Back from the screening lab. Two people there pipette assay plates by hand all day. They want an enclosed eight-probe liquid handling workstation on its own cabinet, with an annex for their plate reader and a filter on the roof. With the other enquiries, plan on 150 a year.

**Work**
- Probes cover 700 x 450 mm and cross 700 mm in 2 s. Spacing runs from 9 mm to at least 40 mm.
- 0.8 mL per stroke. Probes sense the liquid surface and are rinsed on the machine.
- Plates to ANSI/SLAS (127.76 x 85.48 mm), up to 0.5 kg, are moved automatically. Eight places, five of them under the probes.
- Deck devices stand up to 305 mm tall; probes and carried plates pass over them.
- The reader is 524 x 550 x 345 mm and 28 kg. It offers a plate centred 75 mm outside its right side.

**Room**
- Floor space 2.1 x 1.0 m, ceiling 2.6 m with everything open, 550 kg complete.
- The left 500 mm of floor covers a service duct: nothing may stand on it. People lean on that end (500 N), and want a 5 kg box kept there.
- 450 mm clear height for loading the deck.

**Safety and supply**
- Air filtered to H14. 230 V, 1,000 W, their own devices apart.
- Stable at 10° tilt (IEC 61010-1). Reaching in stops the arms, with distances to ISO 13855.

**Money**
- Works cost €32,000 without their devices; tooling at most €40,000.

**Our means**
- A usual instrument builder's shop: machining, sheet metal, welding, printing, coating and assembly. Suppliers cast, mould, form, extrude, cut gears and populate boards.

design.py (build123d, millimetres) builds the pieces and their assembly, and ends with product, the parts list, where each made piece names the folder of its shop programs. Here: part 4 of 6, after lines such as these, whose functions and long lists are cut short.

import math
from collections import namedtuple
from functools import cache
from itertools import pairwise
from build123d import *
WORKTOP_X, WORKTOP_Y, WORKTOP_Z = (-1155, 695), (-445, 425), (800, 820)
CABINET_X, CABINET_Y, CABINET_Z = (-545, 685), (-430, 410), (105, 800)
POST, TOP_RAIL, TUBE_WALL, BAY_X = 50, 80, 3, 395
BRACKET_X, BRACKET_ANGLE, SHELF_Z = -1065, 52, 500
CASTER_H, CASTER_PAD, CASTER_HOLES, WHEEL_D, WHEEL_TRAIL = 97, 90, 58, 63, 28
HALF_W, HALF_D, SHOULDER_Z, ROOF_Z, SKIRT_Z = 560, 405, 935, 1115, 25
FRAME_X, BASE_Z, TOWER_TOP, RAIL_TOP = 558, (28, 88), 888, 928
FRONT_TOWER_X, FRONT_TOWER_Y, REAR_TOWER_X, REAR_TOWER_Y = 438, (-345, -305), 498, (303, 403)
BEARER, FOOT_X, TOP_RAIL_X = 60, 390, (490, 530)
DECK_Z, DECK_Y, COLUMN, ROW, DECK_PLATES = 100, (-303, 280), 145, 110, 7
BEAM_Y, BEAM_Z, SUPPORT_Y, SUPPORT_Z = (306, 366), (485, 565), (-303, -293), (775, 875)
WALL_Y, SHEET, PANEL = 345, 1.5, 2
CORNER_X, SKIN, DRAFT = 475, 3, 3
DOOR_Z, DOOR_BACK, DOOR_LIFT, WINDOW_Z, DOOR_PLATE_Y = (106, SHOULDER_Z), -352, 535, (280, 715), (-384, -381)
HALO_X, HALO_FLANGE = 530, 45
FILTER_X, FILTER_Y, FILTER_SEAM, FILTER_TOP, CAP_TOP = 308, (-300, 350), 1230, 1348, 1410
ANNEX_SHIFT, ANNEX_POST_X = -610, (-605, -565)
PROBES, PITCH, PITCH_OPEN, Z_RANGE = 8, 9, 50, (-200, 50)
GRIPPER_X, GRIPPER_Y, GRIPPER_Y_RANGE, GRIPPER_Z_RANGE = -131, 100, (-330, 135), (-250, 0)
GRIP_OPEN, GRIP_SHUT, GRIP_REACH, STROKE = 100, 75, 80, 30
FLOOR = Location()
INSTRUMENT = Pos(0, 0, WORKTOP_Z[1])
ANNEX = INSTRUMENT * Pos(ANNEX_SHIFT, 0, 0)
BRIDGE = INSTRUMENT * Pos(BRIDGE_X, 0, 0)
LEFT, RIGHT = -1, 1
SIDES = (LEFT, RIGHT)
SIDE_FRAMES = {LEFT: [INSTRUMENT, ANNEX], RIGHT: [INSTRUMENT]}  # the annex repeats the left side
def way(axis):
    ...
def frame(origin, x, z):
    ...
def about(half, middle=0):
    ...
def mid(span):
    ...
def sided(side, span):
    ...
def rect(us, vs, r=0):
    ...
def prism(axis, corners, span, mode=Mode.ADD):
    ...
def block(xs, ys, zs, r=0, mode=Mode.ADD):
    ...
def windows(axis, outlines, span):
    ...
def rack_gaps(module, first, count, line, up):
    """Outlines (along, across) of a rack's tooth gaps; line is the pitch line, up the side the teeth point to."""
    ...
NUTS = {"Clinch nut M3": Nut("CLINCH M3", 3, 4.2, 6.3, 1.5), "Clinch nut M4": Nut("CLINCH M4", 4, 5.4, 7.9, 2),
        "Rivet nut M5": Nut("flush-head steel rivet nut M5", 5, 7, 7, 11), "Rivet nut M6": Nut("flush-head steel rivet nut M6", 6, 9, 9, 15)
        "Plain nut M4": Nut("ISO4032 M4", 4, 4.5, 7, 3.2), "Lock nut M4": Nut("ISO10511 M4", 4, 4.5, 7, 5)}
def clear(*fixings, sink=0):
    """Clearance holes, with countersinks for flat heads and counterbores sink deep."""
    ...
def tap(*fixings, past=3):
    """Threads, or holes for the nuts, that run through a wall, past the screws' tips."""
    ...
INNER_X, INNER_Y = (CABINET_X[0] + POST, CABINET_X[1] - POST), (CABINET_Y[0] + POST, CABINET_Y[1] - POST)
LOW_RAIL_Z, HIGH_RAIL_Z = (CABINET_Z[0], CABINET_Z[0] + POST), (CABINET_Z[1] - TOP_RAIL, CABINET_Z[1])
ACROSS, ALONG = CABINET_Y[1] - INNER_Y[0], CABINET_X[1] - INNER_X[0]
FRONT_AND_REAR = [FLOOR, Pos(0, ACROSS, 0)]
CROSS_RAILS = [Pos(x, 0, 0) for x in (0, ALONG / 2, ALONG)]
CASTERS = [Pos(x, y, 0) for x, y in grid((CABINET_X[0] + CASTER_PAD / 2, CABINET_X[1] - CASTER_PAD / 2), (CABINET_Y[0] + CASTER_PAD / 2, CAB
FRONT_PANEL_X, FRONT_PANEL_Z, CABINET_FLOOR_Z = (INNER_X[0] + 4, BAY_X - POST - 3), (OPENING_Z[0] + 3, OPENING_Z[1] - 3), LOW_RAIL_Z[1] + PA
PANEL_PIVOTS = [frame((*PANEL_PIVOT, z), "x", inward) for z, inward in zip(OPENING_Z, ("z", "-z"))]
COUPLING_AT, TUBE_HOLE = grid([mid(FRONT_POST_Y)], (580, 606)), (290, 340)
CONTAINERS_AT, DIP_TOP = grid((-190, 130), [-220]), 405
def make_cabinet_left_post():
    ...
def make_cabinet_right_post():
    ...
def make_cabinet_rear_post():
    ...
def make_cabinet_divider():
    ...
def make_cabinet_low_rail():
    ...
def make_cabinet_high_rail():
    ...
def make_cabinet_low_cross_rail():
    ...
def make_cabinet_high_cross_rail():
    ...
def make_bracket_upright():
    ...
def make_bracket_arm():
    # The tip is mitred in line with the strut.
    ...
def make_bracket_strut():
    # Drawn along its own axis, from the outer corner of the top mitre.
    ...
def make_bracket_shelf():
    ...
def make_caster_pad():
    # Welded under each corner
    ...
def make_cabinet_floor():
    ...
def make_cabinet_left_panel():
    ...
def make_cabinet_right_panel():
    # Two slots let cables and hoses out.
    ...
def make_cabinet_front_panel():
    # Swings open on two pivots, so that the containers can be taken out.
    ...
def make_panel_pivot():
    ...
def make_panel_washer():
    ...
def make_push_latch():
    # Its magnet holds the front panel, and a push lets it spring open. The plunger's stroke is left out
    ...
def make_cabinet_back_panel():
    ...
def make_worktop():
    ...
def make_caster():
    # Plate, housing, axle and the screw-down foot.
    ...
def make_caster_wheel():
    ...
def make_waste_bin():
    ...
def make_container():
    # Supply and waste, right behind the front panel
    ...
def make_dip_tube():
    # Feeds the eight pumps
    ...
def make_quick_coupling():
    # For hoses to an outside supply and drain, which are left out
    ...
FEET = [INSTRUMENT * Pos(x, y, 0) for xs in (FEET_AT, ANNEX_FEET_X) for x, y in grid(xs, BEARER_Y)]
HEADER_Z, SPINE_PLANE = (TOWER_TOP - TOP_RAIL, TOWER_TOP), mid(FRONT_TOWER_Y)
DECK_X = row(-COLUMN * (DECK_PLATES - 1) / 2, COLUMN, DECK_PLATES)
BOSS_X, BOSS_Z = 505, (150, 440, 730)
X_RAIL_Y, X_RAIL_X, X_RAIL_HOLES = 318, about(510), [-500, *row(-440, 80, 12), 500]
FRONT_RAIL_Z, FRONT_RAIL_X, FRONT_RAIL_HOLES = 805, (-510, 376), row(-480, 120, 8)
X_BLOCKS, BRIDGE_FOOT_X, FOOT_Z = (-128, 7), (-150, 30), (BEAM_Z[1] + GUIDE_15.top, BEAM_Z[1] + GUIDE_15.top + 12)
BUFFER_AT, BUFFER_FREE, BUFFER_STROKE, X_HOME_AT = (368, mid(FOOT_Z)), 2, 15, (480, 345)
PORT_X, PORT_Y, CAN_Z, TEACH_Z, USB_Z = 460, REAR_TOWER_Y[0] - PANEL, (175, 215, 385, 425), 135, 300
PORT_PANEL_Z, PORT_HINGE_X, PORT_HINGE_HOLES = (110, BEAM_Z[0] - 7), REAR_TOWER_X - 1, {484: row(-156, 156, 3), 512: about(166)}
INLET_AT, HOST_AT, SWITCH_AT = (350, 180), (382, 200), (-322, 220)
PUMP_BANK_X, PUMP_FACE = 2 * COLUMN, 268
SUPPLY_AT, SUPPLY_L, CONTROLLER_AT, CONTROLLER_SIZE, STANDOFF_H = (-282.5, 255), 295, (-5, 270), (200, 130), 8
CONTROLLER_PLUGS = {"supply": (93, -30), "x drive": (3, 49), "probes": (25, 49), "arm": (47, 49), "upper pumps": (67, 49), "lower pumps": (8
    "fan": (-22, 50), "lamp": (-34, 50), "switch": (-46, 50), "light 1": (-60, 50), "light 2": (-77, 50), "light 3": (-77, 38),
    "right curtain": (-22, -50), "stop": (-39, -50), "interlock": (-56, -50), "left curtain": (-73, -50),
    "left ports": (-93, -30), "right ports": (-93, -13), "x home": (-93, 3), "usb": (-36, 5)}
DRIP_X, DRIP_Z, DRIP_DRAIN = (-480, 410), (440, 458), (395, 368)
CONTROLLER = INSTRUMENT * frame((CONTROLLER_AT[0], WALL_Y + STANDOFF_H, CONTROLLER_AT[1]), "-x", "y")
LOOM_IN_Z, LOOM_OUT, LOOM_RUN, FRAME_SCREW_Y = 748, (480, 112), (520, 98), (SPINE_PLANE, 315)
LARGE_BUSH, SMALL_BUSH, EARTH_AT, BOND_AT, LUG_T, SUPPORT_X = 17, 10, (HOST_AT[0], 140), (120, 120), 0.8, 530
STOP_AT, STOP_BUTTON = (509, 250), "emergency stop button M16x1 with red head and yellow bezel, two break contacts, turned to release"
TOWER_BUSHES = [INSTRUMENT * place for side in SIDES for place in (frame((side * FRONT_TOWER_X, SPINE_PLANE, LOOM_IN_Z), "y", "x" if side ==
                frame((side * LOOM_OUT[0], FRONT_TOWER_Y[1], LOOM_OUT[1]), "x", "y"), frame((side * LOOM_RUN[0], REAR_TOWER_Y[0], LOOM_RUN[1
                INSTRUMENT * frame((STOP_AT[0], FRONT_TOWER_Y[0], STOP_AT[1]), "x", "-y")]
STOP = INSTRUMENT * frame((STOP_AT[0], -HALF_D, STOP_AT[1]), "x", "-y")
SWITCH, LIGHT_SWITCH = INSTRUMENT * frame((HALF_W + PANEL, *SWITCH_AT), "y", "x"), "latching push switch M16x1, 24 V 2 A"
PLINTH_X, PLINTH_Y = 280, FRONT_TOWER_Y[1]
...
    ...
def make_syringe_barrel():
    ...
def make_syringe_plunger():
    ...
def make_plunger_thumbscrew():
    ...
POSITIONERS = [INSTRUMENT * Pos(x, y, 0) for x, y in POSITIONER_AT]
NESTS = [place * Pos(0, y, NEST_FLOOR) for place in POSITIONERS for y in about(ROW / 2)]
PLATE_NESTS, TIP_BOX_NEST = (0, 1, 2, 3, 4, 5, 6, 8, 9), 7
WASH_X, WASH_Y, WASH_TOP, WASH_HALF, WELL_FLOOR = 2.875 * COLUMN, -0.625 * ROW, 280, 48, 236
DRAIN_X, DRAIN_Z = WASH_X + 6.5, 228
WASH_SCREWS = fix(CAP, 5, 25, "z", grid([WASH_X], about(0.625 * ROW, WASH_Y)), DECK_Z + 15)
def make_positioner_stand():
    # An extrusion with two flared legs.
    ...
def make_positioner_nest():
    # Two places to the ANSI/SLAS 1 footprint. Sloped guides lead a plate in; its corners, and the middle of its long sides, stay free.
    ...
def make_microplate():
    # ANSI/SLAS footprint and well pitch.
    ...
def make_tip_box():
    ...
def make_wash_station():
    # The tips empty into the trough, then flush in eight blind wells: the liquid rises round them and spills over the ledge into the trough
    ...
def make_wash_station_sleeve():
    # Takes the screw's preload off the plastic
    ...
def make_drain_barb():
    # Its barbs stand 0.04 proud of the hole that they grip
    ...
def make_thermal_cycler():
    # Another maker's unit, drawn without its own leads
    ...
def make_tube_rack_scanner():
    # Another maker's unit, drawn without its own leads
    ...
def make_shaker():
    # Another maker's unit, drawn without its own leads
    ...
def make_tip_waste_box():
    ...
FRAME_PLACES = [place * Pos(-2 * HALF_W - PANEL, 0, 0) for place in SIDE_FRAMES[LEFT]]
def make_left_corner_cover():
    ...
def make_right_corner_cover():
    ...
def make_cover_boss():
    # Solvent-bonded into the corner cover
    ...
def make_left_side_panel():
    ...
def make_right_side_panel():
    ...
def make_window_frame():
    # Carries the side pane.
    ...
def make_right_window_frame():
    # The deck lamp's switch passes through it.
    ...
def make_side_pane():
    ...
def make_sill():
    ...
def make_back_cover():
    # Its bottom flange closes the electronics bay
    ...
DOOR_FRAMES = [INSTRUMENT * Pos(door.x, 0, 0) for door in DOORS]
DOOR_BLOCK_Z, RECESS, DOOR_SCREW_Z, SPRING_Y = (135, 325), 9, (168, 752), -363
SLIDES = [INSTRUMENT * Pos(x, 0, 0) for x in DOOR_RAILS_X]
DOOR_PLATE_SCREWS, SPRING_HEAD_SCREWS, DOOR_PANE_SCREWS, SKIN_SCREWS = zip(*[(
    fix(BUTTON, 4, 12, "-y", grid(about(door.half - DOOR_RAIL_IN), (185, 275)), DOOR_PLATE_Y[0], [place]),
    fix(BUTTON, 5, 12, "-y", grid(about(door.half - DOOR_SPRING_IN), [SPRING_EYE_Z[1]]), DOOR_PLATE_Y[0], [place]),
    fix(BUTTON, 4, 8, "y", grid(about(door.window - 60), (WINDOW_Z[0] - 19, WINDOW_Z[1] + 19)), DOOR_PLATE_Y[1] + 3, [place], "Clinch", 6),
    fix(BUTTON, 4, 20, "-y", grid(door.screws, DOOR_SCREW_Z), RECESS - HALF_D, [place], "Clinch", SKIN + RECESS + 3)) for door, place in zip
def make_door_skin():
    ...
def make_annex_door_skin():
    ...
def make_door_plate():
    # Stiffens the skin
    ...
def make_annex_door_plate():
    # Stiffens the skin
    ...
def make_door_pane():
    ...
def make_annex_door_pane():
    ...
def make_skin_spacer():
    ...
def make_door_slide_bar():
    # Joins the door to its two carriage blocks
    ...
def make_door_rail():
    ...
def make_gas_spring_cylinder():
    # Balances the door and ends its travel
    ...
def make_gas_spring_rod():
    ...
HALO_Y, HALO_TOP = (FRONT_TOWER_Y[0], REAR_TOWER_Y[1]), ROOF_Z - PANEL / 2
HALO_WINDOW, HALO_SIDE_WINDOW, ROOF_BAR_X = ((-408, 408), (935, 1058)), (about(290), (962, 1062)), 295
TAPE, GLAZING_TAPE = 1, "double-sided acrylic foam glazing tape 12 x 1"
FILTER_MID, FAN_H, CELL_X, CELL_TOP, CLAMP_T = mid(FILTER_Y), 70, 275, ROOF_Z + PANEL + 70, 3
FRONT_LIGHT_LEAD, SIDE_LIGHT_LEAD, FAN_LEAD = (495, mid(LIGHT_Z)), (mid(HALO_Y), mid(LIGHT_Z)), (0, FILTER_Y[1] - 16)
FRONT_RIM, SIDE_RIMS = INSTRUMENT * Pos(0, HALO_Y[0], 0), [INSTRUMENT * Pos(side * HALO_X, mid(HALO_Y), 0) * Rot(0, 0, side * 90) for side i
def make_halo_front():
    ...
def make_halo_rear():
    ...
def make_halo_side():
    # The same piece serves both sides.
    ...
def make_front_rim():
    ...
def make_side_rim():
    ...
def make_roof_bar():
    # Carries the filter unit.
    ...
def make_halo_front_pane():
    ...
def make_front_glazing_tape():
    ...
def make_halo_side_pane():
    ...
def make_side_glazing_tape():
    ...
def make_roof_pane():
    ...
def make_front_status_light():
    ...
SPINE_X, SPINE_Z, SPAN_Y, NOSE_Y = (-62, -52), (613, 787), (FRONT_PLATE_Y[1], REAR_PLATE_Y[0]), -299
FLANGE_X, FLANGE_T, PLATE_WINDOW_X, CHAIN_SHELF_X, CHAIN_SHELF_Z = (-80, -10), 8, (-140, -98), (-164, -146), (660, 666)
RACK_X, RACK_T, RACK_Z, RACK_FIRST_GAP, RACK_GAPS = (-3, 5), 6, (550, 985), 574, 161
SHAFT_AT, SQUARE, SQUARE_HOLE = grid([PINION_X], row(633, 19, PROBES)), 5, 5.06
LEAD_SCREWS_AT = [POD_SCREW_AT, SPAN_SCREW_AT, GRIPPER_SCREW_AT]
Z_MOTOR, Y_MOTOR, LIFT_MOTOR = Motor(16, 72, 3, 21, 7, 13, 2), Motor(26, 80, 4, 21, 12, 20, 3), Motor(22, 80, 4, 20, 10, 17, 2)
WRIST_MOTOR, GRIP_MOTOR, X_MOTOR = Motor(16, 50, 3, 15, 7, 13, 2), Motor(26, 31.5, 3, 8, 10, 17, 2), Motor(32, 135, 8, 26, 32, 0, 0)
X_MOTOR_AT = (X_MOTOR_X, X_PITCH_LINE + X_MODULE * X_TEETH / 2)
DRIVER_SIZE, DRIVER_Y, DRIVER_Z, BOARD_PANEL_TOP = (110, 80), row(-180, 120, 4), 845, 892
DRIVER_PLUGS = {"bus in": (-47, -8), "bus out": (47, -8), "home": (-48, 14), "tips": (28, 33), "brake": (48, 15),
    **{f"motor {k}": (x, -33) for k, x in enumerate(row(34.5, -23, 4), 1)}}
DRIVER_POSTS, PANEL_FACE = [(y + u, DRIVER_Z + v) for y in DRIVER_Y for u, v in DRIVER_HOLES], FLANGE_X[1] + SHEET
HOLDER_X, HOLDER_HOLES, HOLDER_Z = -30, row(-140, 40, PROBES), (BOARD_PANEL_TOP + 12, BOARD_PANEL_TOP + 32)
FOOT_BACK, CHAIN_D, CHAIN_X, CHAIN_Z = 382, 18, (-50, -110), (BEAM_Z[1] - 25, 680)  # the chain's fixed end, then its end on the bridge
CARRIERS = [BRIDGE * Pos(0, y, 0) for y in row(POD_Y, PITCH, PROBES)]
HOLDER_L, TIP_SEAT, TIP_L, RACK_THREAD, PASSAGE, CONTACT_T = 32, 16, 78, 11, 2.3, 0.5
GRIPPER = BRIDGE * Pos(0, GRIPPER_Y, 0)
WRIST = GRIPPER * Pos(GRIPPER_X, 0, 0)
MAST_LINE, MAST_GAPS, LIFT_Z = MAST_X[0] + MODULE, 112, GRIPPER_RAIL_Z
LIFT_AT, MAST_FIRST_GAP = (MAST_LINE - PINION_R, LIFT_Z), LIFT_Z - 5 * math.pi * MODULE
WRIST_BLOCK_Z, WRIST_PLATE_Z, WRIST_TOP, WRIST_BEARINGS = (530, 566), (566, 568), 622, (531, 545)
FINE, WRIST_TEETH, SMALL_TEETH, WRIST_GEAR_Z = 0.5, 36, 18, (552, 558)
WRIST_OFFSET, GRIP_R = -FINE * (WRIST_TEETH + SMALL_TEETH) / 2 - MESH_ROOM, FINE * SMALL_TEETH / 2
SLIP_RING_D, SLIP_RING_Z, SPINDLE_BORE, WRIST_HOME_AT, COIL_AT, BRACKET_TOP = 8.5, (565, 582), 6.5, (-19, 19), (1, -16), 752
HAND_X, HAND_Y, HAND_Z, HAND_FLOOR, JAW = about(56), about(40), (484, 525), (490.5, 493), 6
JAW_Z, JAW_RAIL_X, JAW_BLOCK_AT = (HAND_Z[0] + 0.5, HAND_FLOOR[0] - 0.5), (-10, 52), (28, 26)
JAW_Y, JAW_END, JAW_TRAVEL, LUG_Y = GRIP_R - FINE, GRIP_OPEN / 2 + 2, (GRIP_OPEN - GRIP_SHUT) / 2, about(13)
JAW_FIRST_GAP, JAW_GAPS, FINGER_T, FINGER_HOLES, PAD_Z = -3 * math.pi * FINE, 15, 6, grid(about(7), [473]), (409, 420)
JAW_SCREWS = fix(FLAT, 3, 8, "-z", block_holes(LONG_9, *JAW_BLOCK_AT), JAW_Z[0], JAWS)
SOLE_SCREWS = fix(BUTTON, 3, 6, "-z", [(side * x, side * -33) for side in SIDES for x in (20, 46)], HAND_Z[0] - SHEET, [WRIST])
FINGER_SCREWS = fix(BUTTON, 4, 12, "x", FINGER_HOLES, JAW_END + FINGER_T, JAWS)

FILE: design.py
@cache
def make_jaw():
    # A rack with a wing for the carriage and a lug for the finger
    with BuildPart() as p:
        lug, (left, right), edge, back = JAW_END - JAW, about(16, JAW_BLOCK_AT[0]), JAW_BLOCK_AT[1] + 11.5, JAW_Y + JAW
        prism("z", [(-7, JAW_Y), (lug, JAW_Y, 4), (lug, LUG_Y[0]), (JAW_END, LUG_Y[0]), (JAW_END, LUG_Y[1]), (right, edge, 3), (left, edge, 3), (left, back, 4), (-7, back)], JAW_Z)
        block((lug, JAW_END), LUG_Y, (465, JAW_Z[0]))
        windows("z", rack_gaps(FINE, JAW_FIRST_GAP, JAW_GAPS, GRIP_R, -1), JAW_Z)
        clear(JAW_SCREWS)
        tap(FINGER_SCREWS)
    return p.part


@cache
def make_hand_sole():
    # Closes the hand; its windows end the jaws' travel.
    with BuildPart() as p:
        span = (HAND_Z[0] - SHEET, HAND_Z[0])
        block(HAND_X, HAND_Y, span, 4)
        windows("z", [rect(sided(side, (JAW_END - JAW - JAW_TRAVEL, JAW_END)), about(LUG_Y[1] + 1.5), 1) for side in SIDES], span)
        clear(SOLE_SCREWS)
    return p.part


@cache
def make_finger():
    # Reaches down and forward, so that it passes tall labware.
    with BuildPart() as p:
        top, toe = HAND_Z[0] - 3, -GRIP_REACH
        prism("x", [(LUG_Y[1], top, 2), (LUG_Y[0], top, 4), (toe - 12, PAD_Z[1], 6), (toe - 30, PAD_Z[1], 2), (toe - 30, PAD_Z[0], 2),
            (toe + 30, PAD_Z[0], 2), (toe + 30, PAD_Z[1], 2), (toe + 18, PAD_Z[1], 1), (-5, 464, 4), (LUG_Y[1], 464, 2)], (JAW_END, JAW_END + FINGER_T))
        clear(FINGER_SCREWS)
    return p.part


@cache
def make_finger_pad():
    with BuildPart() as p:
        prism("x", rect(about(28), about(4.5), 2), about(1))
    return p.part


def copies(name, count):
    return [f"{name}-{k + 1}" for k in range(count)]


def nth(name, *numbers):
    return [f"{name}-{k}" for k in numbers]


def heads(*fixings, frame=None):
    """The copies of these screws: all, or those in one of their frames."""
    return [name for f in fixings for k, name in enumerate(f.names) if frame is None or k // len(f.centres) == frame]


def put(axis, *names, travel=60):
    return {"put": list(names), "from": list(way(axis)), "travel": travel}


def each(axis, *names, travel=60):
    return [put(axis, name, travel=travel) for name in names]


def drive(*fixings, frame=None):
    return [{"put": heads(f, frame=frame), "from": heading(f.frames[frame or 0], f.axis), "travel": f.length + 3} for f in fixings]


def set_nuts(*fixings):
    """Rivet nuts go in from the screws' side, all others from behind."""
    return [{"put": f.nuts, "from": list(way(f.axis) * (1 if f.nut.startswith("Rivet") else -1)), "travel": NUTS[f.nut].height + 4} for f in fixings]


def seated(f, *hosts):
    """Joins of a fixing's nuts, dealt to these hosts in turn."""
    return [[nut, hosts[k % len(hosts)], "crimp" if f.nut.startswith("Rivet") else "press"] for k, nut in enumerate(f.nuts)]


def drive_singly(f, *moves):
    """Screws that come to their holes one by one, round a corner; the x of a move points to the middle."""
    return [{"put": [name], "path": [list(way(f.axis) * (f.length + 3)), *[[math.copysign(x, -u), y, z] for x, y, z in moves]]}
        for name, (u, _) in zip(f.names, f.centres)]


def group(name, axis, *steps, travel=100):
    return [{"group": name, "steps": list(steps)}, put(axis, "@" + name, travel=travel)]


def joined(how, first, *others):
    return [[first, other, how] for other in others]


def paired(how, firsts, seconds):
    return [[a, b, how] for a, b in zip(firsts, seconds)]


def spot(place, *point):
    return list((place * Pos(*point)).position)


def heading(place, axis):
    return [round(v, 4) for v in (place * Pos(way(axis))).position - place.position]


def joint(name, kind, on, place, point, axis, span=None, **more):
    return {"name": name, "type": kind, "on": on, "moves": name, "at": spot(place, *point), "axis": list(way(axis)), **({"range": list(span)} if span else {}), **more}


def per_mm(radius):
    return 180 / math.pi / radius


def laid(body, place, d, *corners):
    """Stations of a cable that is tied down along these corners."""
    points, stations = [Vector(spot(place, *c)) for c in corners], []
    for k, (a, b) in enumerate(zip(points, points[1:])):
        along, bend = (b - a).normalized(), min(3.2 * d, (b - a).length / (2.1 if 0 < k < len(points) - 2 else 1.1))
        for point in (a + along * bend * (k > 0), b - along * bend * (k < len(points) - 2)):
            stations.append([body, [round(v, 1) for v in point], [round(v, 3) for v in along]])
    return stations


def cable(d, *legs, finish="black rubber"):
    """Legs are (body, place, corners); between two legs the cable hangs in a free loop."""
    return {"d": d, "finish": finish, "through": [station for body, place, corners in legs for station in laid(body, place, d, *corners)]}


def fixed(d, *corners, finish="black rubber"):
    return cable(d, ("frame", INSTRUMENT, corners), finish=finish)


def to_controller(plug, lane, y=None):
    """The last corners of a lead that comes along the electronics bay, at the height lane, to a plug of the controller board."""
    x, z = CONTROLLER_AT[0] - CONTROLLER_PLUGS[plug][0], CONTROLLER_AT[1] + CONTROLLER_PLUGS[plug][1]
    return [(x, y or BAY_Y, lane), (x, y or BAY_Y, z), (x, WALL_Y + STANDOFF_H + PIN_H, z)]


def from_driver(board, plug, d):
    """The first corners of a lead that leaves a driver board: straight through its plug, then far enough for a bend."""
    y, z = DRIVER_Y[board] - DRIVER_PLUGS[plug][0], DRIVER_Z + DRIVER_PLUGS[plug][1]
    return [(PANEL_FACE - STANDOFF_H - PIN_H, y, z), (PLUG_TOP - 3.2 * d, y, z)]


def motor_lead(n, board, channel, *start):
    """The n-th lead of the loom that runs from the rear plate, along the bridge's top flange, to a channel of a driver board."""
    x, z, last = PLUG_TOP - 10 - 3.2 * (n % 4), DRIVER_Z - 43 + 3.2 * (n // 4), start[-1]
    pin, (_, y, level) = from_driver(board, f"motor {channel}", 3)
    return cable(3, ("x", BRIDGE, [*start, (*last[:2], z), (x, last[1], z), (x, y + 30, z), (x, y, level), pin]))


def in_chain(r, degrees):
    """A place in the X chain's section: y, then the heights at its fixed and at its moving end."""
    aside, up = r * math.cos(math.radians(degrees)), r * math.sin(math.radians(degrees))
    return CHAIN_Y + aside, CHAIN_Z[0] + up, CHAIN_Z[1] - up


def bridge_lead(n, plug, *end):
    """A power lead from the controller board: round the drip tray's end, through a drip loop over the tray, and through the X chain."""
    (y, low, high), lane, riser, level = in_chain(3.8, 90 + 120 * n), 396 + 7 * n, DRIP_X[1] + 29 - 7 * n, 516 - 7 * n
    bay = [*to_controller(plug, lane, POWER_Y)[::-1], (riser, POWER_Y, lane), (riser, POWER_Y, level), (380, y, level), (340, y, level - 32), (300, y, level),
           (70, y, level), (10, y, low), (CHAIN_X[0], y, low)]
    x, z = -66 - 7 * n, end[0][2]
    return cable(POWER_D, ("frame", INSTRUMENT, bay), ("x", BRIDGE, [(CHAIN_X[1], y, high), (x + 14, y, high), (x + 14, y, z), *end]))


def bus_in(board, x, z):
    pin, corner = from_driver(board, "bus in", POWER_D)
    return [(x, 300, z), (x, corner[1] + 50, z), corner, pin]


def gripper_lead(n, d, plug):
    """The legs of a lead from driver board 1: behind the mast's lane to the chain shelf, and through the gripper's chain."""
    aside, up = 3.6 * math.cos(math.tau * n / 5), 3.6 * math.sin(math.tau * n / 5)
    (pin, (_, y, level)), lane, z, x = from_driver(0, plug, d), -73 - 3.6 * (n % 2), DRIVER_Z - 46 + 3.6 * (n // 2), Y_CHAIN_X + aside
    turn, cross = 280 - up, DRIVER_Z - 39 + aside
    return [("x", BRIDGE, [pin, (lane, y, level), (lane, y + 25, z), (lane, turn - 25, z), (lane - 12, turn, cross), (x, turn, cross), (x, turn, Y_CHAIN_Z[0] + up),
                           (x, Y_CHAIN_Y, Y_CHAIN_Z[0] + up)])], [(x, -10, Y_CHAIN_Z[1] - up), (x, 8, Y_CHAIN_Z[1] - up)]


def lift_lead(n, d, plug, y):
    legs, start = gripper_lead(n, d, plug)
    x, _, z = start[-1]
    return cable(d, *legs, ("gripper y", GRIPPER, [*start, (-141, 8, 708 + 4 * n), (-141, 35, 708 + 4 * n), (LIFT_AT[0], 60, 730), (LIFT_AT[0], y, 730),
        (LIFT_AT[0], y, LIFT_Z + LIFT_MOTOR.d / 2 - 0.5)]))


def wrist_lead(n, d, plug, *end):
    """It goes on over the bracket and down through the coil into the wrist's body."""
    legs, start = gripper_lead(n, d, plug)
    u, v = COIL_AT[0] + 2 * math.cos(math.tau * n / 3), COIL_AT[1] + 2 * math.sin(math.tau * n / 3)
    x, y, top = start[-1][0], COIL_AT[1] - 20 - 3 * (n - 2), BRACKET_TOP + 14
    return cable(d, *legs, ("gripper y", GRIPPER, [*start, (x + 9, 8, 730), (x + 12, y, 730), (x + 12, y, top), (GRIPPER_X + u, v, top), (GRIPPER_X + u, v, BRACKET_TOP - 12)]),
        ("gripper z", WRIST, [(u, v, WRIST_TOP + 12), (u, v, WRIST_TOP - 10), *end]))


def from_valve(k, side, *lengths):
    """Points on the axis of a valve's port, measured from the valve's body."""
    return [tuple((INSTRUMENT.inverse() * PUMPS[k] * VALVE_PORTS[side] * Pos(0, 0, length)).position) for length in lengths]


def down_probe(k, aside, end, depth):
    """The leg that runs inside a probe, aside of its axis."""
    n = PROBES - k
    return (f"probe {n}", CARRIERS[n - 1], [(aside, 0, RACK_Z[1] + 25), (aside, 0, RACK_Z[0] - 10), (end, 0, RACK_Z[0] - HOLDER_L + TIP_SEAT + depth)])


def probe_tube(k):
    """From a valve through the X chain, over the board panel's roof and down inside a probe."""
    (x, z), gate, hole, roof = PUMP_AT[k], PUMP_BANK_X + 2 * (k - 3.5), HOLDER_HOLES[::-1][k], BOARD_PANEL_TOP + 3
    (y, low, high), level, shift = in_chain(7.4, (15, 30, 45, 135, 150, 165, 262, 278)[k]), TUBE_PASS_Z + 1.8 * (k % 4 - 1.5), 1.8 * k
    start = from_valve(k, RIGHT, -5, FITTING_H + 8)
    riser = (start[1][0], VALVE_Y) if k < 4 else (x + PUMP_PITCH / 2, VALVE_Y + 7)
    rise = [*start, (*riser, z + VALVE_Z + 55), (*riser, level), (gate, 290, level), (gate, 376 + 2 * (k // 4), level), (40 + shift, 376 + 2 * (k // 4), level),
            (-5, y, low), (CHAIN_X[0], y, low)]
    arm = [(CHAIN_X[1], y, high), (shift - 42, y, high), (shift - 42, y, 810), (shift - 42, 350, roof), (-42 - shift, 300, roof), (-42 - shift, hole, roof), (HOLDER_X - 0.3, hole, roof),
           (HOLDER_X - 0.3, hole, HOLDER_Z[1] + 30)]
    return cable(1.6, ("frame", INSTRUMENT, rise), ("x", BRIDGE, arm), down_probe(k, -0.3, 0, 0), finish="white plastic")

def sense_lead(k):
    """A shielded lead from a driver board, beside the probe's tube, to the contact washer over its tip."""
    (pin, _), hole, x, roof = from_driver(3 - k // 4, "tips", 0.5), HOLDER_HOLES[::-1][k], SPINE_X[0] - 3 - 0.6 * (k % 4), BOARD_PANEL_TOP + 6
    y, z = pin[1] + 2.5 * (1.5 - k % 4), pin[2]
    return cable(0.5, ("x", BRIDGE, [(pin[0], y, z), (x, y, z), (x, y, roof), (x, hole + 2, roof), (HOLDER_X + 0.8, hole + 2, roof), (HOLDER_X + 0.8, hole, roof + 3),
        (HOLDER_X + 0.8, hole, HOLDER_Z[1] + 30)]), down_probe(k, 0.8, 1.1, CONTACT_T))


def supply_tube(k):
    """From the container, up the front of the pump bank, and over in a loop into a valve."""
    (x, z), lane, drop = PUMP_AT[k], PUMP_BANK_X - 16 + 3.3 * (k % 4), TUBE_HOLE[1] + 10 + 3.3 * (k // 4)
    level, neck = 119 + 3.3 * (k // 4), (CONTAINERS_AT[1][0] - 5 + 3.3 * (k % 4), CONTAINERS_AT[1][1] + 3.3 * (k // 4))
    gap, y, valve = x - PUMP_PITCH / 2, VALVE_Y - 7, z + VALVE_Z
    down = [(gap, y, valve - 40), (gap, y - 10, valve - 80), (gap, y - 10, level + 14)] if k < 4 else [(gap, y, level + 30)]
    return fixed(3, *from_valve(k, LEFT, -5, FITTING_H + 16), (gap - 4, y + 2, valve + 56), (gap - 6, y, valve + 34), (gap, y, valve + 8), *down,
        (lane, VALVE_Y - 22, level), (lane + 6, drop, level), (lane + 6, drop, -130), (*neck, -190), (*neck, CABINET_FLOOR_Z + DIP_TOP - WORKTOP_Z[1]), finish="white plastic")


def to_waste(x, y, aside):
    return [(x, y, -150), (CONTAINERS_AT[0][0] + aside, CONTAINERS_AT[0][1], -190), (CONTAINERS_AT[0][0] + aside, CONTAINERS_AT[0][1], -330)]


def tower_lead(side, n, start, end):
    """From the light curtain or a camera, down inside the front tower and back along the base."""
    y, shift = SPINE_PLANE + 4.2 * (n - 0.5), 4.2 * (n - 0.5)
    down, along, z = side * (LOOM_OUT[0] + 3 + shift / 2), side * (LOOM_RUN[0] + shift), LOOM_RUN[1]
    return fixed(4, *start, (down, y, LOOM_IN_Z), (down, y, LOOM_OUT[1] + shift), (down, -285, LOOM_OUT[1] + shift), (along, -250, z), (along, BAY_Y, z), *end)


def to_hub(side, z):
    return [(side * PORT_X, BAY_Y, LOOM_RUN[1]), (side * PORT_X, BAY_Y, z), (side * PORT_X, HUB_BACK, z)]


def roof_lead(n, plug, *end):
    x, z = 538 + 3.5 * n, ROOF_Z - 40 - 3.5 * n
    return fixed(3, *to_controller(plug, 420 + 3.5 * n)[::-1], (x, BAY_Y, 420 + 3.5 * n), (x, BAY_Y, 860), (475 - 3.5 * n, 372, 860), (475 - 3.5 * n, 372, z),
        *[(a, b, z if c is None else c) for a, b, c in end])


BAY_Y, POWER_Y, VALVE_Y, PUMP_BACK, HUB_BACK = 392, 398, PUMP_FACE + PANEL + SYRINGE_Y, PUMP_FACE + PANEL + 110, REAR_TOWER_Y[0] + 30
PIN_H, PLUG_TOP, POWER_D, CHAIN_Y = 4, PANEL_FACE - STANDOFF_H - 1.6 - 24, 6.5, FOOT_BACK + PANEL + CHAIN_D / 2  # a mated plug stands 24 high
Y_CHAIN_D, Y_CHAIN_X, Y_CHAIN_Y = 12, mid(CHAIN_SHELF_X), 10
Y_CHAIN_Z = (CHAIN_SHELF_Z[1] + Y_CHAIN_D / 2, BRACKET_TOP - PANEL - Y_CHAIN_D / 2)
SUPPLY_END, TERMINAL_Y, LUG_UP, LUG_OUT = SUPPLY_AT[0] + SUPPLY_L / 2, WALL_Y + STANDOFF_H + 7, 10, LUG_T + 4
HANDS = {LEFT: "left", RIGHT: "right"}

# Rails
#   Mains 100-240 V, 10 A: inlet, breaker switch, power supply. Earth goes to its own screw on the right rear tower, and on to the rear wall and the back cover.
#   24 V, 40 A: power supply to the controller board, which divides it into six fused branches.
#   Always on: logic (5 A fuse: boards, X driver's logic, light curtain, lamps, fan, hubs) and each row of pumps (6 A, 7.5 A fuse), so a pause loses no position.
#   Motor power, 7.5 A fuse and two plug contacts each: X drive (6.3 A), probes (6.7 A), arm (6.4 A); twice that for the half second of a start.
#     Each of these three passes a soft start and two force-guided relays in series. Both drop when the light curtain is broken, a door lock isn't shut
#     or the stop loop is opened; their break contacts then switch braking resistors across the drives. They stay off until the controller, which reads
#     the guards and those contacts, resets them.
#   5 V and 3.3 V: made on each board, for its logic and the encoders.
# Loads
#   X motor and encoder: own driver, on the X drive lead. X home sensor: controller board.
#   Probe Z motors and encoders, and each tip's level sense lead: driver boards 3 and 4, on the probes' lead.
#   Pod, span and gripper Y motors and encoders: driver board 2, on the arm's lead.
#   Lift motor, encoder and brake, wrist and grip motors and encoders, wrist home sensor: driver board 1, on the arm's lead, through the gripper's chain.
#     The Y and Z slides and the jaws are homed slowly against their stops.
#   Pumps and valves: own drivers, on CAN, one lead a row, looped on from pump to pump.
#   Light curtain, door locks (in series on one plug), deck lamp and its switch, status lights, fan, CAN sockets and the hubs' supply: controller board. Cameras: the hubs.
#   The locks' coils draw on the arm's fuse, ahead of its relays, and only once both relays have dropped and all encoders stand still.
#   The stop loop runs through the front stop button and a link in its plug; a stop button of the installation takes the link's place.
# Each lead is drawn as one sheath, without its cores, plug or ties
cables = [
    fixed(7, (FRAME_X - 40, *INLET_AT), (490, INLET_AT[0] + 10, INLET_AT[1]), (450, BAY_Y, INLET_AT[1]), (SUPPLY_END + 60, BAY_Y, INLET_AT[1]),
        (SUPPLY_END + 22, 375, 205), (SUPPLY_END, 375, 205)),
    fixed(3, (FRAME_X - 40, INLET_AT[0], 160), (505, INLET_AT[0], 160), (505, EARTH_AT[0], EARTH_AT[1] + LUG_UP),
        (FRAME_X - TUBE_WALL - LUG_OUT, EARTH_AT[0], EARTH_AT[1] + LUG_UP), finish="green plastic"),
    *[fixed(3, (FRAME_X - TUBE_WALL - LUG_OUT, EARTH_AT[0], EARTH_AT[1] + LUG_UP), (530, lane, EARTH_AT[1] + LUG_UP), (490, lane, BOND_AT[1] + LUG_UP),
        (BOND_AT[0], lane, BOND_AT[1] + LUG_UP),
            (BOND_AT[0], y, BOND_AT[1] + LUG_UP), finish="green plastic") for lane, y in ((374, WALL_Y + SHEET + LUG_OUT), (380, REAR_TOWER_Y[1] - LUG_OUT))],
    *[fixed(7, *[(x, TERMINAL_Y, z) for x in (SUPPLY_END, CONTROLLER_AT[0] - CONTROLLER_PLUGS["supply"][0])], finish=finish)
        for z, finish in zip(about(7.6, CONTROLLER_AT[1] + CONTROLLER_PLUGS["supply"][1]), ("black plastic", "red plastic"))],
    # USB: host socket to the right hub, and from there to the left hub and the controller board
    fixed(4, (FRAME_X - 25, *HOST_AT), (PORT_X, *HOST_AT), (PORT_X, HOST_AT[0], USB_Z - 35), (PORT_X, HUB_BACK, USB_Z - 35)),
    fixed(4, (PORT_X, HUB_BACK, USB_Z + 45), (PORT_X, BAY_Y + 5, USB_Z + 45), (-PORT_X, BAY_Y + 5, USB_Z + 45), (-PORT_X, HUB_BACK, USB_Z + 45)),
    fixed(4, (PORT_X, HUB_BACK, USB_Z - 5), (PORT_X, BAY_Y, USB_Z - 5), *to_controller("usb", USB_Z - 5)),
    # The X chain, 625 long, carries the eight tubes and three leads, each with motor power, logic rail and CAN. Its links are drawn as one sleeve
    cable(CHAIN_D, ("frame", INSTRUMENT, [(CHAIN_X[0] + dx, CHAIN_Y, CHAIN_Z[0]) for dx in (25, 0)]),
        ("x", BRIDGE, [(CHAIN_X[1] + dx, CHAIN_Y, CHAIN_Z[1]) for dx in (0, 15)]), finish="black plastic"),
    bridge_lead(0, "probes", (-56, 340, DRIVER_Z + 8), *bus_in(3, -68, DRIVER_Z + 8)),
    bridge_lead(1, "arm", (-64, 340, DRIVER_Z + 16), *bus_in(1, -72, DRIVER_Z + 16)),
    bridge_lead(2, "x drive", (*X_MOTOR_AT, 770), (*X_MOTOR_AT, FOOT_Z[1] + X_MOTOR.length)),
    *[cable(4, ("x", BRIDGE, [*from_driver(k + 1, "bus out", 4), *from_driver(k, "bus in", 4)[::-1]])) for k in (0, 2)],
    fixed(3, (*X_HOME_AT, BEAM_Z[1] - 15), (*X_HOME_AT, mid(BEAM_Z)), (530, X_HOME_AT[1], mid(BEAM_Z)), (530, BAY_Y, mid(BEAM_Z) - 30), (530, BAY_Y, 280),
        *to_controller("x home", 280)),
    *[sense_lead(k) for k in range(PROBES)],
    *[motor_lead(k, 3 - k // 4, 4 - k % 4, (x + Z_MOTOR.d / 2 - 0.5, 367, z), (x + 44 - 3.2 * k, 367, z)) for k, (x, z) in enumerate(SHAFT_AT)],
    *[motor_lead(PROBES + k, 1, k + 1, (x - Y_MOTOR.d / 2 + 0.5, 375, z), (x - 28 + 4 * k, 375, z)) for k, (x, z) in enumerate(LEAD_SCREWS_AT)],
    # The gripper's chain and the wrist's coiled lead, each drawn as one sleeve
    cable(Y_CHAIN_D, ("x", BRIDGE, [(Y_CHAIN_X, Y_CHAIN_Y + dy, Y_CHAIN_Z[0]) for dy in (20, 0)]),
        ("gripper y", GRIPPER, [(Y_CHAIN_X, y, Y_CHAIN_Z[1]) for y in (-10, 2)]), finish="black plastic"),
    cable(18, ("gripper y", WRIST, [(*COIL_AT, BRACKET_TOP - z) for z in (4, 12)]), ("gripper z", WRIST, [(*COIL_AT, WRIST_TOP + z) for z in (12, 4)])),
    lift_lead(0, 3.5, "motor 1", 92), lift_lead(1, 2.5, "brake", 97),
    wrist_lead(2, 3, "motor 2", (WRIST_OFFSET + 5, -12, 595), (WRIST_OFFSET + 3, -6.5, 595)),
    wrist_lead(3, 2.5, "motor 3", (0, 0, 597), (0, 0, SLIP_RING_Z[1])),
    wrist_lead(4, 2.5, "home", (10, 0, 603), (0, 19, 595), (*WRIST_HOME_AT, 590), (*WRIST_HOME_AT, WRIST_BLOCK_Z[0] + 25)),
    cable(2.5, ("wrist", WRIST, [(0, 0, SLIP_RING_Z[0] - 7), (0, 0, HAND_FLOOR[1] + GRIP_MOTOR.length)])),
    *[fixed(6, *to_controller(plug, z + 60, POWER_Y)[::-1], (PUMP_BANK_X + 1.5 * PUMP_PITCH, POWER_Y, z + 60), (PUMP_BANK_X + 1.5 * PUMP_PITCH, PUMP_BACK, z + 60))
        for plug, z in zip(("lower pumps", "upper pumps"), PUMP_ROWS)],
    *[fixed(5, (x + 10, PUMP_BACK, z + 90), (x + 10, BAY_Y + 4, z + 90), (x + PUMP_PITCH - 10, BAY_Y + 4, z + 90), (x + PUMP_PITCH - 10, PUMP_BACK, z + 90))
        for k, (x, z) in enumerate(PUMP_AT) if k % 4 < 3],
    *[tower_lead(side, 0, [(side * (FRONT_TOWER_X - 12), SPINE_PLANE - 2.1, z) for z in (712, LOOM_IN_Z)],
        to_controller(HANDS[side] + " curtain", LOOM_RUN[1])) for side in SIDES],
    *[tower_lead(side, 1, [(u, SPINE_PLANE + 2.1, z) for u, z in ((x + side * 17, HEADER_Z[0] - 15), (side * 405, HEADER_Z[0] - 15), (side * 405, LOOM_IN_Z))],
        to_hub(side, USB_Z - 55)) for side, x in zip(SIDES, CAMERA_X)],
    fixed(3, (HALF_W + PANEL - 24, *SWITCH_AT), (520, *SWITCH_AT), (LOOM_OUT[0] - 3, -336, 180), (LOOM_OUT[0] - 3, -336, LOOM_OUT[1]),
        (LOOM_OUT[0] - 3, -280, LOOM_OUT[1]), (LOOM_RUN[0], -240, LOOM_RUN[1] + 4), (LOOM_RUN[0], BAY_Y, LOOM_RUN[1] + 4), *to_controller("switch", LOOM_RUN[1] + 4)),
    fixed(3, (STOP_AT[0], 28 - HALF_D, STOP_AT[1]), (STOP_AT[0], -330, STOP_AT[1]), (479, -330, 225), (479, -330, 116), (479, -283, 116),
        (LOOM_RUN[0] + 3.5, -245, LOOM_RUN[1] + 3.5), (LOOM_RUN[0] + 3.5, BAY_Y, LOOM_RUN[1] + 3.5), *to_controller("stop", LOOM_RUN[1] + 3.5)),
    fixed(3, (LOCKS_X[0], LOCK_Y[1], 104), (LOCKS_X[0], -297, 104), (512, -297, 104), (LOOM_RUN[0], -262, LOOM_RUN[1] - 4),
        (LOOM_RUN[0], BAY_Y, LOOM_RUN[1] - 4), *to_controller("interlock", LOOM_RUN[1] - 4)),
    fixed(3, (LOCKS_X[1], LOCK_Y[1], 110), (LOCKS_X[1], -297, 110), (-630, -297, 110), (-590, -297, 150), (-567, -297, 150), (-567, -260, 150),
        (-LOOM_RUN[0], -260, 150),
          (-LOOM_RUN[0], -220, LOOM_RUN[1] + 4), (-LOOM_RUN[0], BAY_Y, LOOM_RUN[1] + 4), *to_controller("interlock", LOOM_RUN[1] + 4)),
    *[fixed(3, (x - 3, REAR_TOWER_Y[0] + 16, CAN_Z[2]), (x - 10, 355, CAN_Z[2]), (x - 10, 355, USB_Z + 58), (x - 3, HUB_BACK, USB_Z + 58)) for x in about(PORT_X)],
    fixed(3, (140, BEAM_Y[0] + 16, BEAM_Z[0] - 5), (170, BEAM_Y[0] + 16, BEAM_Z[0] - 5), (210, BEAM_Y[0] + 16, 435), (210, BAY_Y, 435), *to_controller("lamp", 435)),
    roof_lead(0, "fan", (FAN_LEAD[0], 372, None), (*FAN_LEAD, None), (*FAN_LEAD, FILTER_TOP - 40), (0, FILTER_MID + 107, FILTER_TOP - 40)),
    roof_lead(1, "light 1", (505, 340, None), (505, SIDE_LIGHT_LEAD[0] + 25, None), (505, *SIDE_LIGHT_LEAD), (HALO_X, *SIDE_LIGHT_LEAD)),
    roof_lead(2, "light 2", (-505, 372, None), (-505, SIDE_LIGHT_LEAD[0] + 25, None), (-505, *SIDE_LIGHT_LEAD), (-HALO_X, *SIDE_LIGHT_LEAD)),
    roof_lead(3, "light 3", (FRONT_LIGHT_LEAD[0], 340, None), (FRONT_LIGHT_LEAD[0], -270, None), (FRONT_LIGHT_LEAD[0], -310, FRONT_LIGHT_LEAD[1]),
        (FRONT_LIGHT_LEAD[0], HALO_Y[0], FRONT_LIGHT_LEAD[1])),
    *[fixed(4, (side * PORT_X, REAR_TOWER_Y[0] + 16, CAN_Z[0]), (side * PORT_X, BAY_Y + 3, CAN_Z[0]), (side * (PORT_X - 40), BAY_Y + 3, 150),
        *to_controller(HANDS[side] + " ports", 150)) for side in SIDES],
    *[fixed(3, (x, REAR_TOWER_Y[0] + 16, low + 5), (x + 10, 338, low + 5), (x + 10, 338, high - 5), (x, REAR_TOWER_Y[0] + 16, high - 5)) for side in SIDES
        for (x, low), (_, high) in pairwise(sorted(CAN_AT[side]))],
    # Liquid: container, valve, syringe, valve, probe, tip; and the drains of wash station and drip tray
    *[supply_tube(k) for k in range(PROBES)],
    *[probe_tube(k) for k in range(PROBES)],
    fixed(8, (DRAIN_X, WASH_Y + WASH_HALF + 20, DRAIN_Z), (DRAIN_X, 60, DRAIN_Z), (DRAIN_X, 140, 150), (380, 200, 122), (PUMP_BANK_X + 12, 200, 122),
        (PUMP_BANK_X + 10, TUBE_HOLE[1] + 11, 122), *to_waste(PUMP_BANK_X + 10, TUBE_HOLE[1] + 11, -4.5), finish="white plastic"),
    fixed(8, (*DRIP_DRAIN, DRIP_Z[0] - 20), (DRIP_DRAIN[0], 362, 75), (PUMP_BANK_X + 6, TUBE_HOLE[1] - 2, 62), *to_waste(PUMP_BANK_X + 6, TUBE_HOLE[1] - 2, 4.5),
        finish="white plastic"),
]


if __name__ == "__main__":
    assembly = Compound(children=[
        FLOOR * make_cabinet_left_post(),  # Cabinet left post-1
        FLOOR * make_cabinet_right_post(),  # Cabinet right post-1
        *[place * make_cabinet_rear_post() for place in [FLOOR, Pos(ALONG, 0, 0)]],  # Cabinet rear post
        FLOOR * make_cabinet_divider(),  # Cabinet divider-1
        *[place * make_cabinet_low_rail() for place in FRONT_AND_REAR],  # Cabinet low rail
        *[place * make_cabinet_high_rail() for place in FRONT_AND_REAR],  # Cabinet high rail
        *[place * make_cabinet_low_cross_rail() for place in CROSS_RAILS],  # Cabinet low cross rail
        *[place * make_cabinet_high_cross_rail() for place in [*CROSS_RAILS, Pos(BRACKET_X + 5 - CABINET_X[0], 0, 0)]],  # Cabinet high cross rail
        *[place * make_bracket_upright() for place in FRONT_AND_REAR],  # Bracket upright
        *[place * make_bracket_arm() for place in FRONT_AND_REAR],  # Bracket arm
        *[place * make_bracket_strut() for place in [side * Pos(BRACKET_X, 0, HIGH_RAIL_Z[0]) * Rot(0, BRACKET_ANGLE, 0) for side in FRONT_AND_REAR]],  # Bracket strut
        FLOOR * make_bracket_shelf(),  # Bracket shelf-1
        *[place * make_caster_pad() for place in CASTERS],  # Caster pad
        FLOOR * make_cabinet_floor(),  # Cabinet floor-1
        FLOOR * make_cabinet_left_panel(),  # Cabinet left panel-1
        FLOOR * make_cabinet_right_panel(),  # Cabinet right panel-1
        FLOOR * make_cabinet_front_panel(),  # Cabinet front panel-1
        *[place * make_panel_pivot() for place in PANEL_PIVOTS],  # Panel pivot
        PANEL_PIVOTS[0] * make_panel_washer(),  # Panel washer-1
        FLOOR * make_push_latch(),  # Push latch-1
        FLOOR * make_cabinet_back_panel(),  # Cabinet back panel-1
        FLOOR * make_worktop(),  # Worktop-1
        *[place * make_caster() for place in CASTERS],  # Caster
        *[place * make_caster_wheel() for place in [c * Pos(-WHEEL_TRAIL, 0, WHEEL_D / 2) for c in CASTERS]],  # Caster wheel
        Pos(497, -215, CABINET_FLOOR_Z) * make_waste_bin(),  # Waste bin-1
        *[place * make_container() for place in [Pos(x, y, CABINET_FLOOR_Z) for x, y in CONTAINERS_AT]],  # Container
        Pos(*CONTAINERS_AT[1], CABINET_FLOOR_Z) * make_dip_tube(),  # Dip tube-1
        *[place * make_quick_coupling() for place in [frame((INNER_X[1], y, z), "y", "-x") for y, z in COUPLING_AT]],  # Quick coupling
        *[place * make_left_front_tower() for place in SIDE_FRAMES[LEFT]],  # Left front tower
        INSTRUMENT * make_right_front_tower(),  # Right front tower-1
        *[place * make_left_rear_tower() for place in SIDE_FRAMES[LEFT]],  # Left rear tower
        INSTRUMENT * make_right_rear_tower(),  # Right rear tower-1
        INSTRUMENT * make_front_bearer(),  # Front bearer-1
        INSTRUMENT * make_rear_bearer(),  # Rear bearer-1
        *[place * make_base_tie() for place in [INSTRUMENT * Pos(x, 0, 0) for x in (BEARER / 2 - FRAME_X, 0, FRAME_X - BEARER / 2, ANNEX_SHIFT + BEARER / 2 - FRAME_X, ANNEX_POST_X[1] - BEARER / 2)]],  # Base tie
        INSTRUMENT * make_sill_tube(),  # Sill tube-1
        INSTRUMENT * make_header(),  # Header-1
        *[place * make_top_side_rail() for place in [INSTRUMENT * Pos(x - mid(TOP_RAIL_X), 0, 0) for x in (*about(mid(TOP_RAIL_X)), ANNEX_SHIFT - mid(TOP_RAIL_X), mid(ANNEX_POST_X))]],  # Top side rail
        INSTRUMENT * make_top_rear_rail(),  # Top rear rail-1
        *[place * make_foot_pad() for place in FEET],  # Foot pad
        *[place * make_plinth_lug() for place in [INSTRUMENT * Pos(x - PLINTH_X, 0, 0) for x in about(PLINTH_X)]],  # Plinth lug
        INSTRUMENT * make_plinth(),  # Plinth-1
        *[place * make_levelling_foot() for place in FEET],  # Levelling foot
        *[place * make_foot_lock_nut() for place in [foot * Pos(0, 0, BASE_Z[0] - 15) for foot in FEET]],  # Foot lock nut
        *[place * make_deck_plate() for place in [INSTRUMENT * Pos(x, 0, 0) for x in DECK_X]],  # Deck plate
        INSTRUMENT * make_x_beam(),  # X beam-1
        INSTRUMENT * make_front_x_support(),  # Front X support-1
        *[place * make_support_shim() for place in [INSTRUMENT * Pos(x - SUPPORT_X, 0, 0) for x in about(SUPPORT_X)]],  # Support shim
        INSTRUMENT * Pos(0, X_RAIL_Y, BEAM_Z[1]) * make_x_rail(),  # X rail-1
        INSTRUMENT * frame((0, SUPPORT_Y[1], FRONT_RAIL_Z), "x", "y") * make_front_x_rail(),  # Front X rail-1
        INSTRUMENT * make_x_rack(),  # X rack-1
        *[place * make_x_buffer() for place in [INSTRUMENT * frame((side * (FRAME_X - TUBE_WALL), *BUFFER_AT), "y", inward) for side, inward in zip(SIDES, ("x", "-x"))]],  # X buffer
        INSTRUMENT * Pos(*X_HOME_AT, BEAM_Z[1]) * make_x_home_sensor(),  # X home sensor-1
        INSTRUMENT * make_chain_tray(),  # Chain tray-1
        INSTRUMENT * make_drip_tray(),  # Drip tray-1
        INSTRUMENT * Pos(*DRIP_DRAIN, DRIP_Z[0] + SHEET) * make_tray_drain(),  # Tray drain-1
        INSTRUMENT * make_deck_lamp(),  # Deck lamp-1
        INSTRUMENT * make_rear_wall(),  # Rear wall-1
        INSTRUMENT * make_power_supply(),  # Power supply-1
        CONTROLLER * make_controller_board(),  # Controller board-1
        INSTRUMENT * make_left_port_panel(),  # Left port panel-1
        INSTRUMENT * make_right_port_panel(),  # Right port panel-1
        *[place * make_port_hinge() for place in [INSTRUMENT * Pos(0, 0, mid(PORT_PANEL_Z)) * Rot(0, turn, 0) for turn in (180, 0)]],  # Port hinge
        *[place * make_can_socket() for place in [INSTRUMENT * Pos(x, REAR_TOWER_Y[0], z) for side in SIDES for x, z in CAN_AT[side]]],  # CAN socket
        *[place * make_usb_hub() for place in [INSTRUMENT * Pos(x, REAR_TOWER_Y[0], USB_Z) for x in about(PORT_X)]],  # USB hub
        INSTRUMENT * make_mains_inlet(),  # Mains inlet-1
        INSTRUMENT * make_host_socket(),  # Host socket-1
        *[place * make_earth_lock_washer() for place in EARTHS],  # Earth lock washer
        *[place * make_earth_lug() for place in [earth * Pos(0, 0, LUG_T) for earth in EARTHS]],  # Earth lug
        *[place * make_large_cable_bush() for place in TOWER_BUSHES],  # Large cable bush
        SWITCH * make_light_switch(),  # Light switch-1
        SWITCH * make_light_switch_button(),  # Light switch button-1
        STOP * make_stop_button(),  # Stop button-1
        STOP * Pos(0, 0, -SKIN - 3) * make_stop_button_nut(),  # Stop button nut-1
        *[place * make_light_curtain() for place in [INSTRUMENT * Pos(0, SPINE_PLANE, 0) * Rot(0, 0, turn) for turn in (180, 0)]],  # Light curtain
        *[place * make_deck_camera() for place in [INSTRUMENT * Pos(x, SPINE_PLANE, HEADER_Z[0]) for x in CAMERA_X]],  # Deck camera
        INSTRUMENT * make_pump_housing(),  # Pump housing-1
        *[place * make_pump() for place in PUMPS],  # Pump
        *[place * make_pump_carriage() for place in PUMPS],  # Pump carriage
        *[place * make_valve_plug() for place in [pump * Pos(0, 0, VALVE_Z) for pump in PUMPS]],  # Valve plug
        *[place * make_tube_fitting() for place in [pump * VALVE_PORTS[side] for side in SIDES for pump in PUMPS]],  # Tube fitting
        *[place * make_valve_cover() for place in [INSTRUMENT * Pos(0, 0, z - PUMP_ROWS[0]) for z in PUMP_ROWS]],  # Valve cover
        *[place * make_syringe_barrel() for place in [pump * Pos(0, SYRINGE_Y, VALVE_Z - 16) for pump in PUMPS]],  # Syringe barrel
        *[place * make_syringe_plunger() for place in [pump * Pos(0, SYRINGE_Y, PLUNGER_Z) for pump in PUMPS]],  # Syringe plunger
        *[place * make_plunger_thumbscrew() for place in [pump * Pos(0, SYRINGE_Y - 3, PLUNGER_Z) for pump in PUMPS]],  # Plunger thumbscrew
        *[place * make_positioner_stand() for place in POSITIONERS],  # Positioner stand
        *[place * make_positioner_nest() for place in POSITIONERS],  # Positioner nest
        *[place * make_microplate() for place in [NESTS[k] for k in PLATE_NESTS]],  # Microplate
        NESTS[TIP_BOX_NEST] * make_tip_box(),  # Tip box-1
        INSTRUMENT * make_wash_station(),  # Wash station-1
        *[place * make_wash_station_sleeve() for place in [INSTRUMENT * Pos(x, y, DECK_Z) for x, y in WASH_SCREWS.centres]],  # Wash station sleeve
        INSTRUMENT * frame((DRAIN_X, WASH_Y + WASH_HALF, DRAIN_Z), "x", "y") * make_drain_barb(),  # Drain barb-1
        INSTRUMENT * Pos(-195, 250, DECK_Z) * make_thermal_cycler(),  # Thermal cycler-1
        INSTRUMENT * Pos(-22, 0, DECK_Z) * make_tube_rack_scanner(),  # Tube rack scanner-1
        INSTRUMENT * Pos(-265, -140, DECK_Z) * make_shaker(),  # Shaker-1
        INSTRUMENT * Pos(325, -185, DECK_Z) * make_tip_waste_box(),  # Tip waste box-1
        *[place * make_left_corner_cover() for place in SIDE_FRAMES[LEFT]],  # Left corner cover
        INSTRUMENT * make_right_corner_cover(),  # Right corner cover-1
        *[place * make_cover_boss() for place in [place * frame((side * BOSS_X, FRONT_TOWER_Y[0], z), "x", "y") for side in SIDES for place in SIDE_FRAMES[side] for z in BOSS_Z]],  # Cover boss
        *[place * make_left_side_panel() for place in SIDE_FRAMES[LEFT]],  # Left side panel
        INSTRUMENT * make_right_side_panel(),  # Right side panel-1
        *[place * make_window_frame() for place in FRAME_PLACES],  # Window frame
        INSTRUMENT * make_right_window_frame(),  # Right window frame-1
        *[place * make_side_pane() for place in [INSTRUMENT, ANNEX * Pos(4 - 2 * HALF_W, 0, 0)]],  # Side pane
        INSTRUMENT * make_sill(),  # Sill-1
        INSTRUMENT * make_back_cover(),  # Back cover-1
        DOOR_FRAMES[0] * make_door_skin(),  # Door skin-1
        DOOR_FRAMES[1] * make_annex_door_skin(),  # Annex door skin-1
        DOOR_FRAMES[0] * make_door_plate(),  # Door plate-1
        DOOR_FRAMES[1] * make_annex_door_plate(),  # Annex door plate-1
        DOOR_FRAMES[0] * make_door_pane(),  # Door pane-1
        DOOR_FRAMES[1] * make_annex_door_pane(),  # Annex door pane-1
        *[place * make_skin_spacer() for place in [place * frame((x, DOOR_PLATE_Y[0], z), "x", "-y") for place, f in zip(DOOR_FRAMES, SKIN_SCREWS) for x, z in f.centres]],  # Skin spacer
        *[place * make_door_slide_bar() for place in SLIDES],  # Door slide bar
        *[place * make_door_rail() for place in [INSTRUMENT * frame((x, FRONT_TOWER_Y[0], 0), "z", "-y") for x in DOOR_RAILS_X]],  # Door rail
        *[place * make_gas_spring_cylinder() for place in [INSTRUMENT * Pos(x, SPRING_Y, 0) for x in SPRINGS_X]],  # Gas spring cylinder
        *[place * make_gas_spring_rod() for place in [INSTRUMENT * Pos(x, SPRING_Y, 0) for x in SPRINGS_X]],  # Gas spring rod
        INSTRUMENT * make_halo_front(),  # Halo front-1
        INSTRUMENT * make_halo_rear(),  # Halo rear-1

        *[place * make_halo_side() for place in [INSTRUMENT * Pos(0, mid(HALO_Y), 0) * Rot(0, 0, turn) * Pos(0, -mid(HALO_Y), 0) for turn in (180, 0)]],  # Halo side
        *[place * make_roof_bar() for place in [INSTRUMENT * Pos(x - ROOF_BAR_X, 0, 0) for x in about(ROOF_BAR_X)]],  # Roof bar
        INSTRUMENT * make_halo_front_pane(),  # Halo front pane-1
        INSTRUMENT * make_front_glazing_tape(),  # Front glazing tape-1
        *[place * make_halo_side_pane() for place in [INSTRUMENT * Pos(side * (HALO_X - PANEL - TAPE - 1.5), mid(HALO_Y), 0) for side in SIDES]],  # Halo side pane
        *[place * make_side_glazing_tape() for place in [INSTRUMENT * Pos(side * (HALO_X - PANEL - TAPE / 2), mid(HALO_Y), 0) for side in SIDES]],  # Side glazing tape
        *[place * make_roof_pane() for place in [INSTRUMENT * Pos(0, mid(HALO_Y), 0) * Rot(0, 0, turn) * Pos(0, -mid(HALO_Y), 0) for turn in (180, 0)]],  # Roof pane
        FRONT_RIM * make_front_rim(),  # Front rim-1
        *[place * make_side_rim() for place in SIDE_RIMS],  # Side rim
        FRONT_RIM * make_front_status_light(),  # Front status light-1
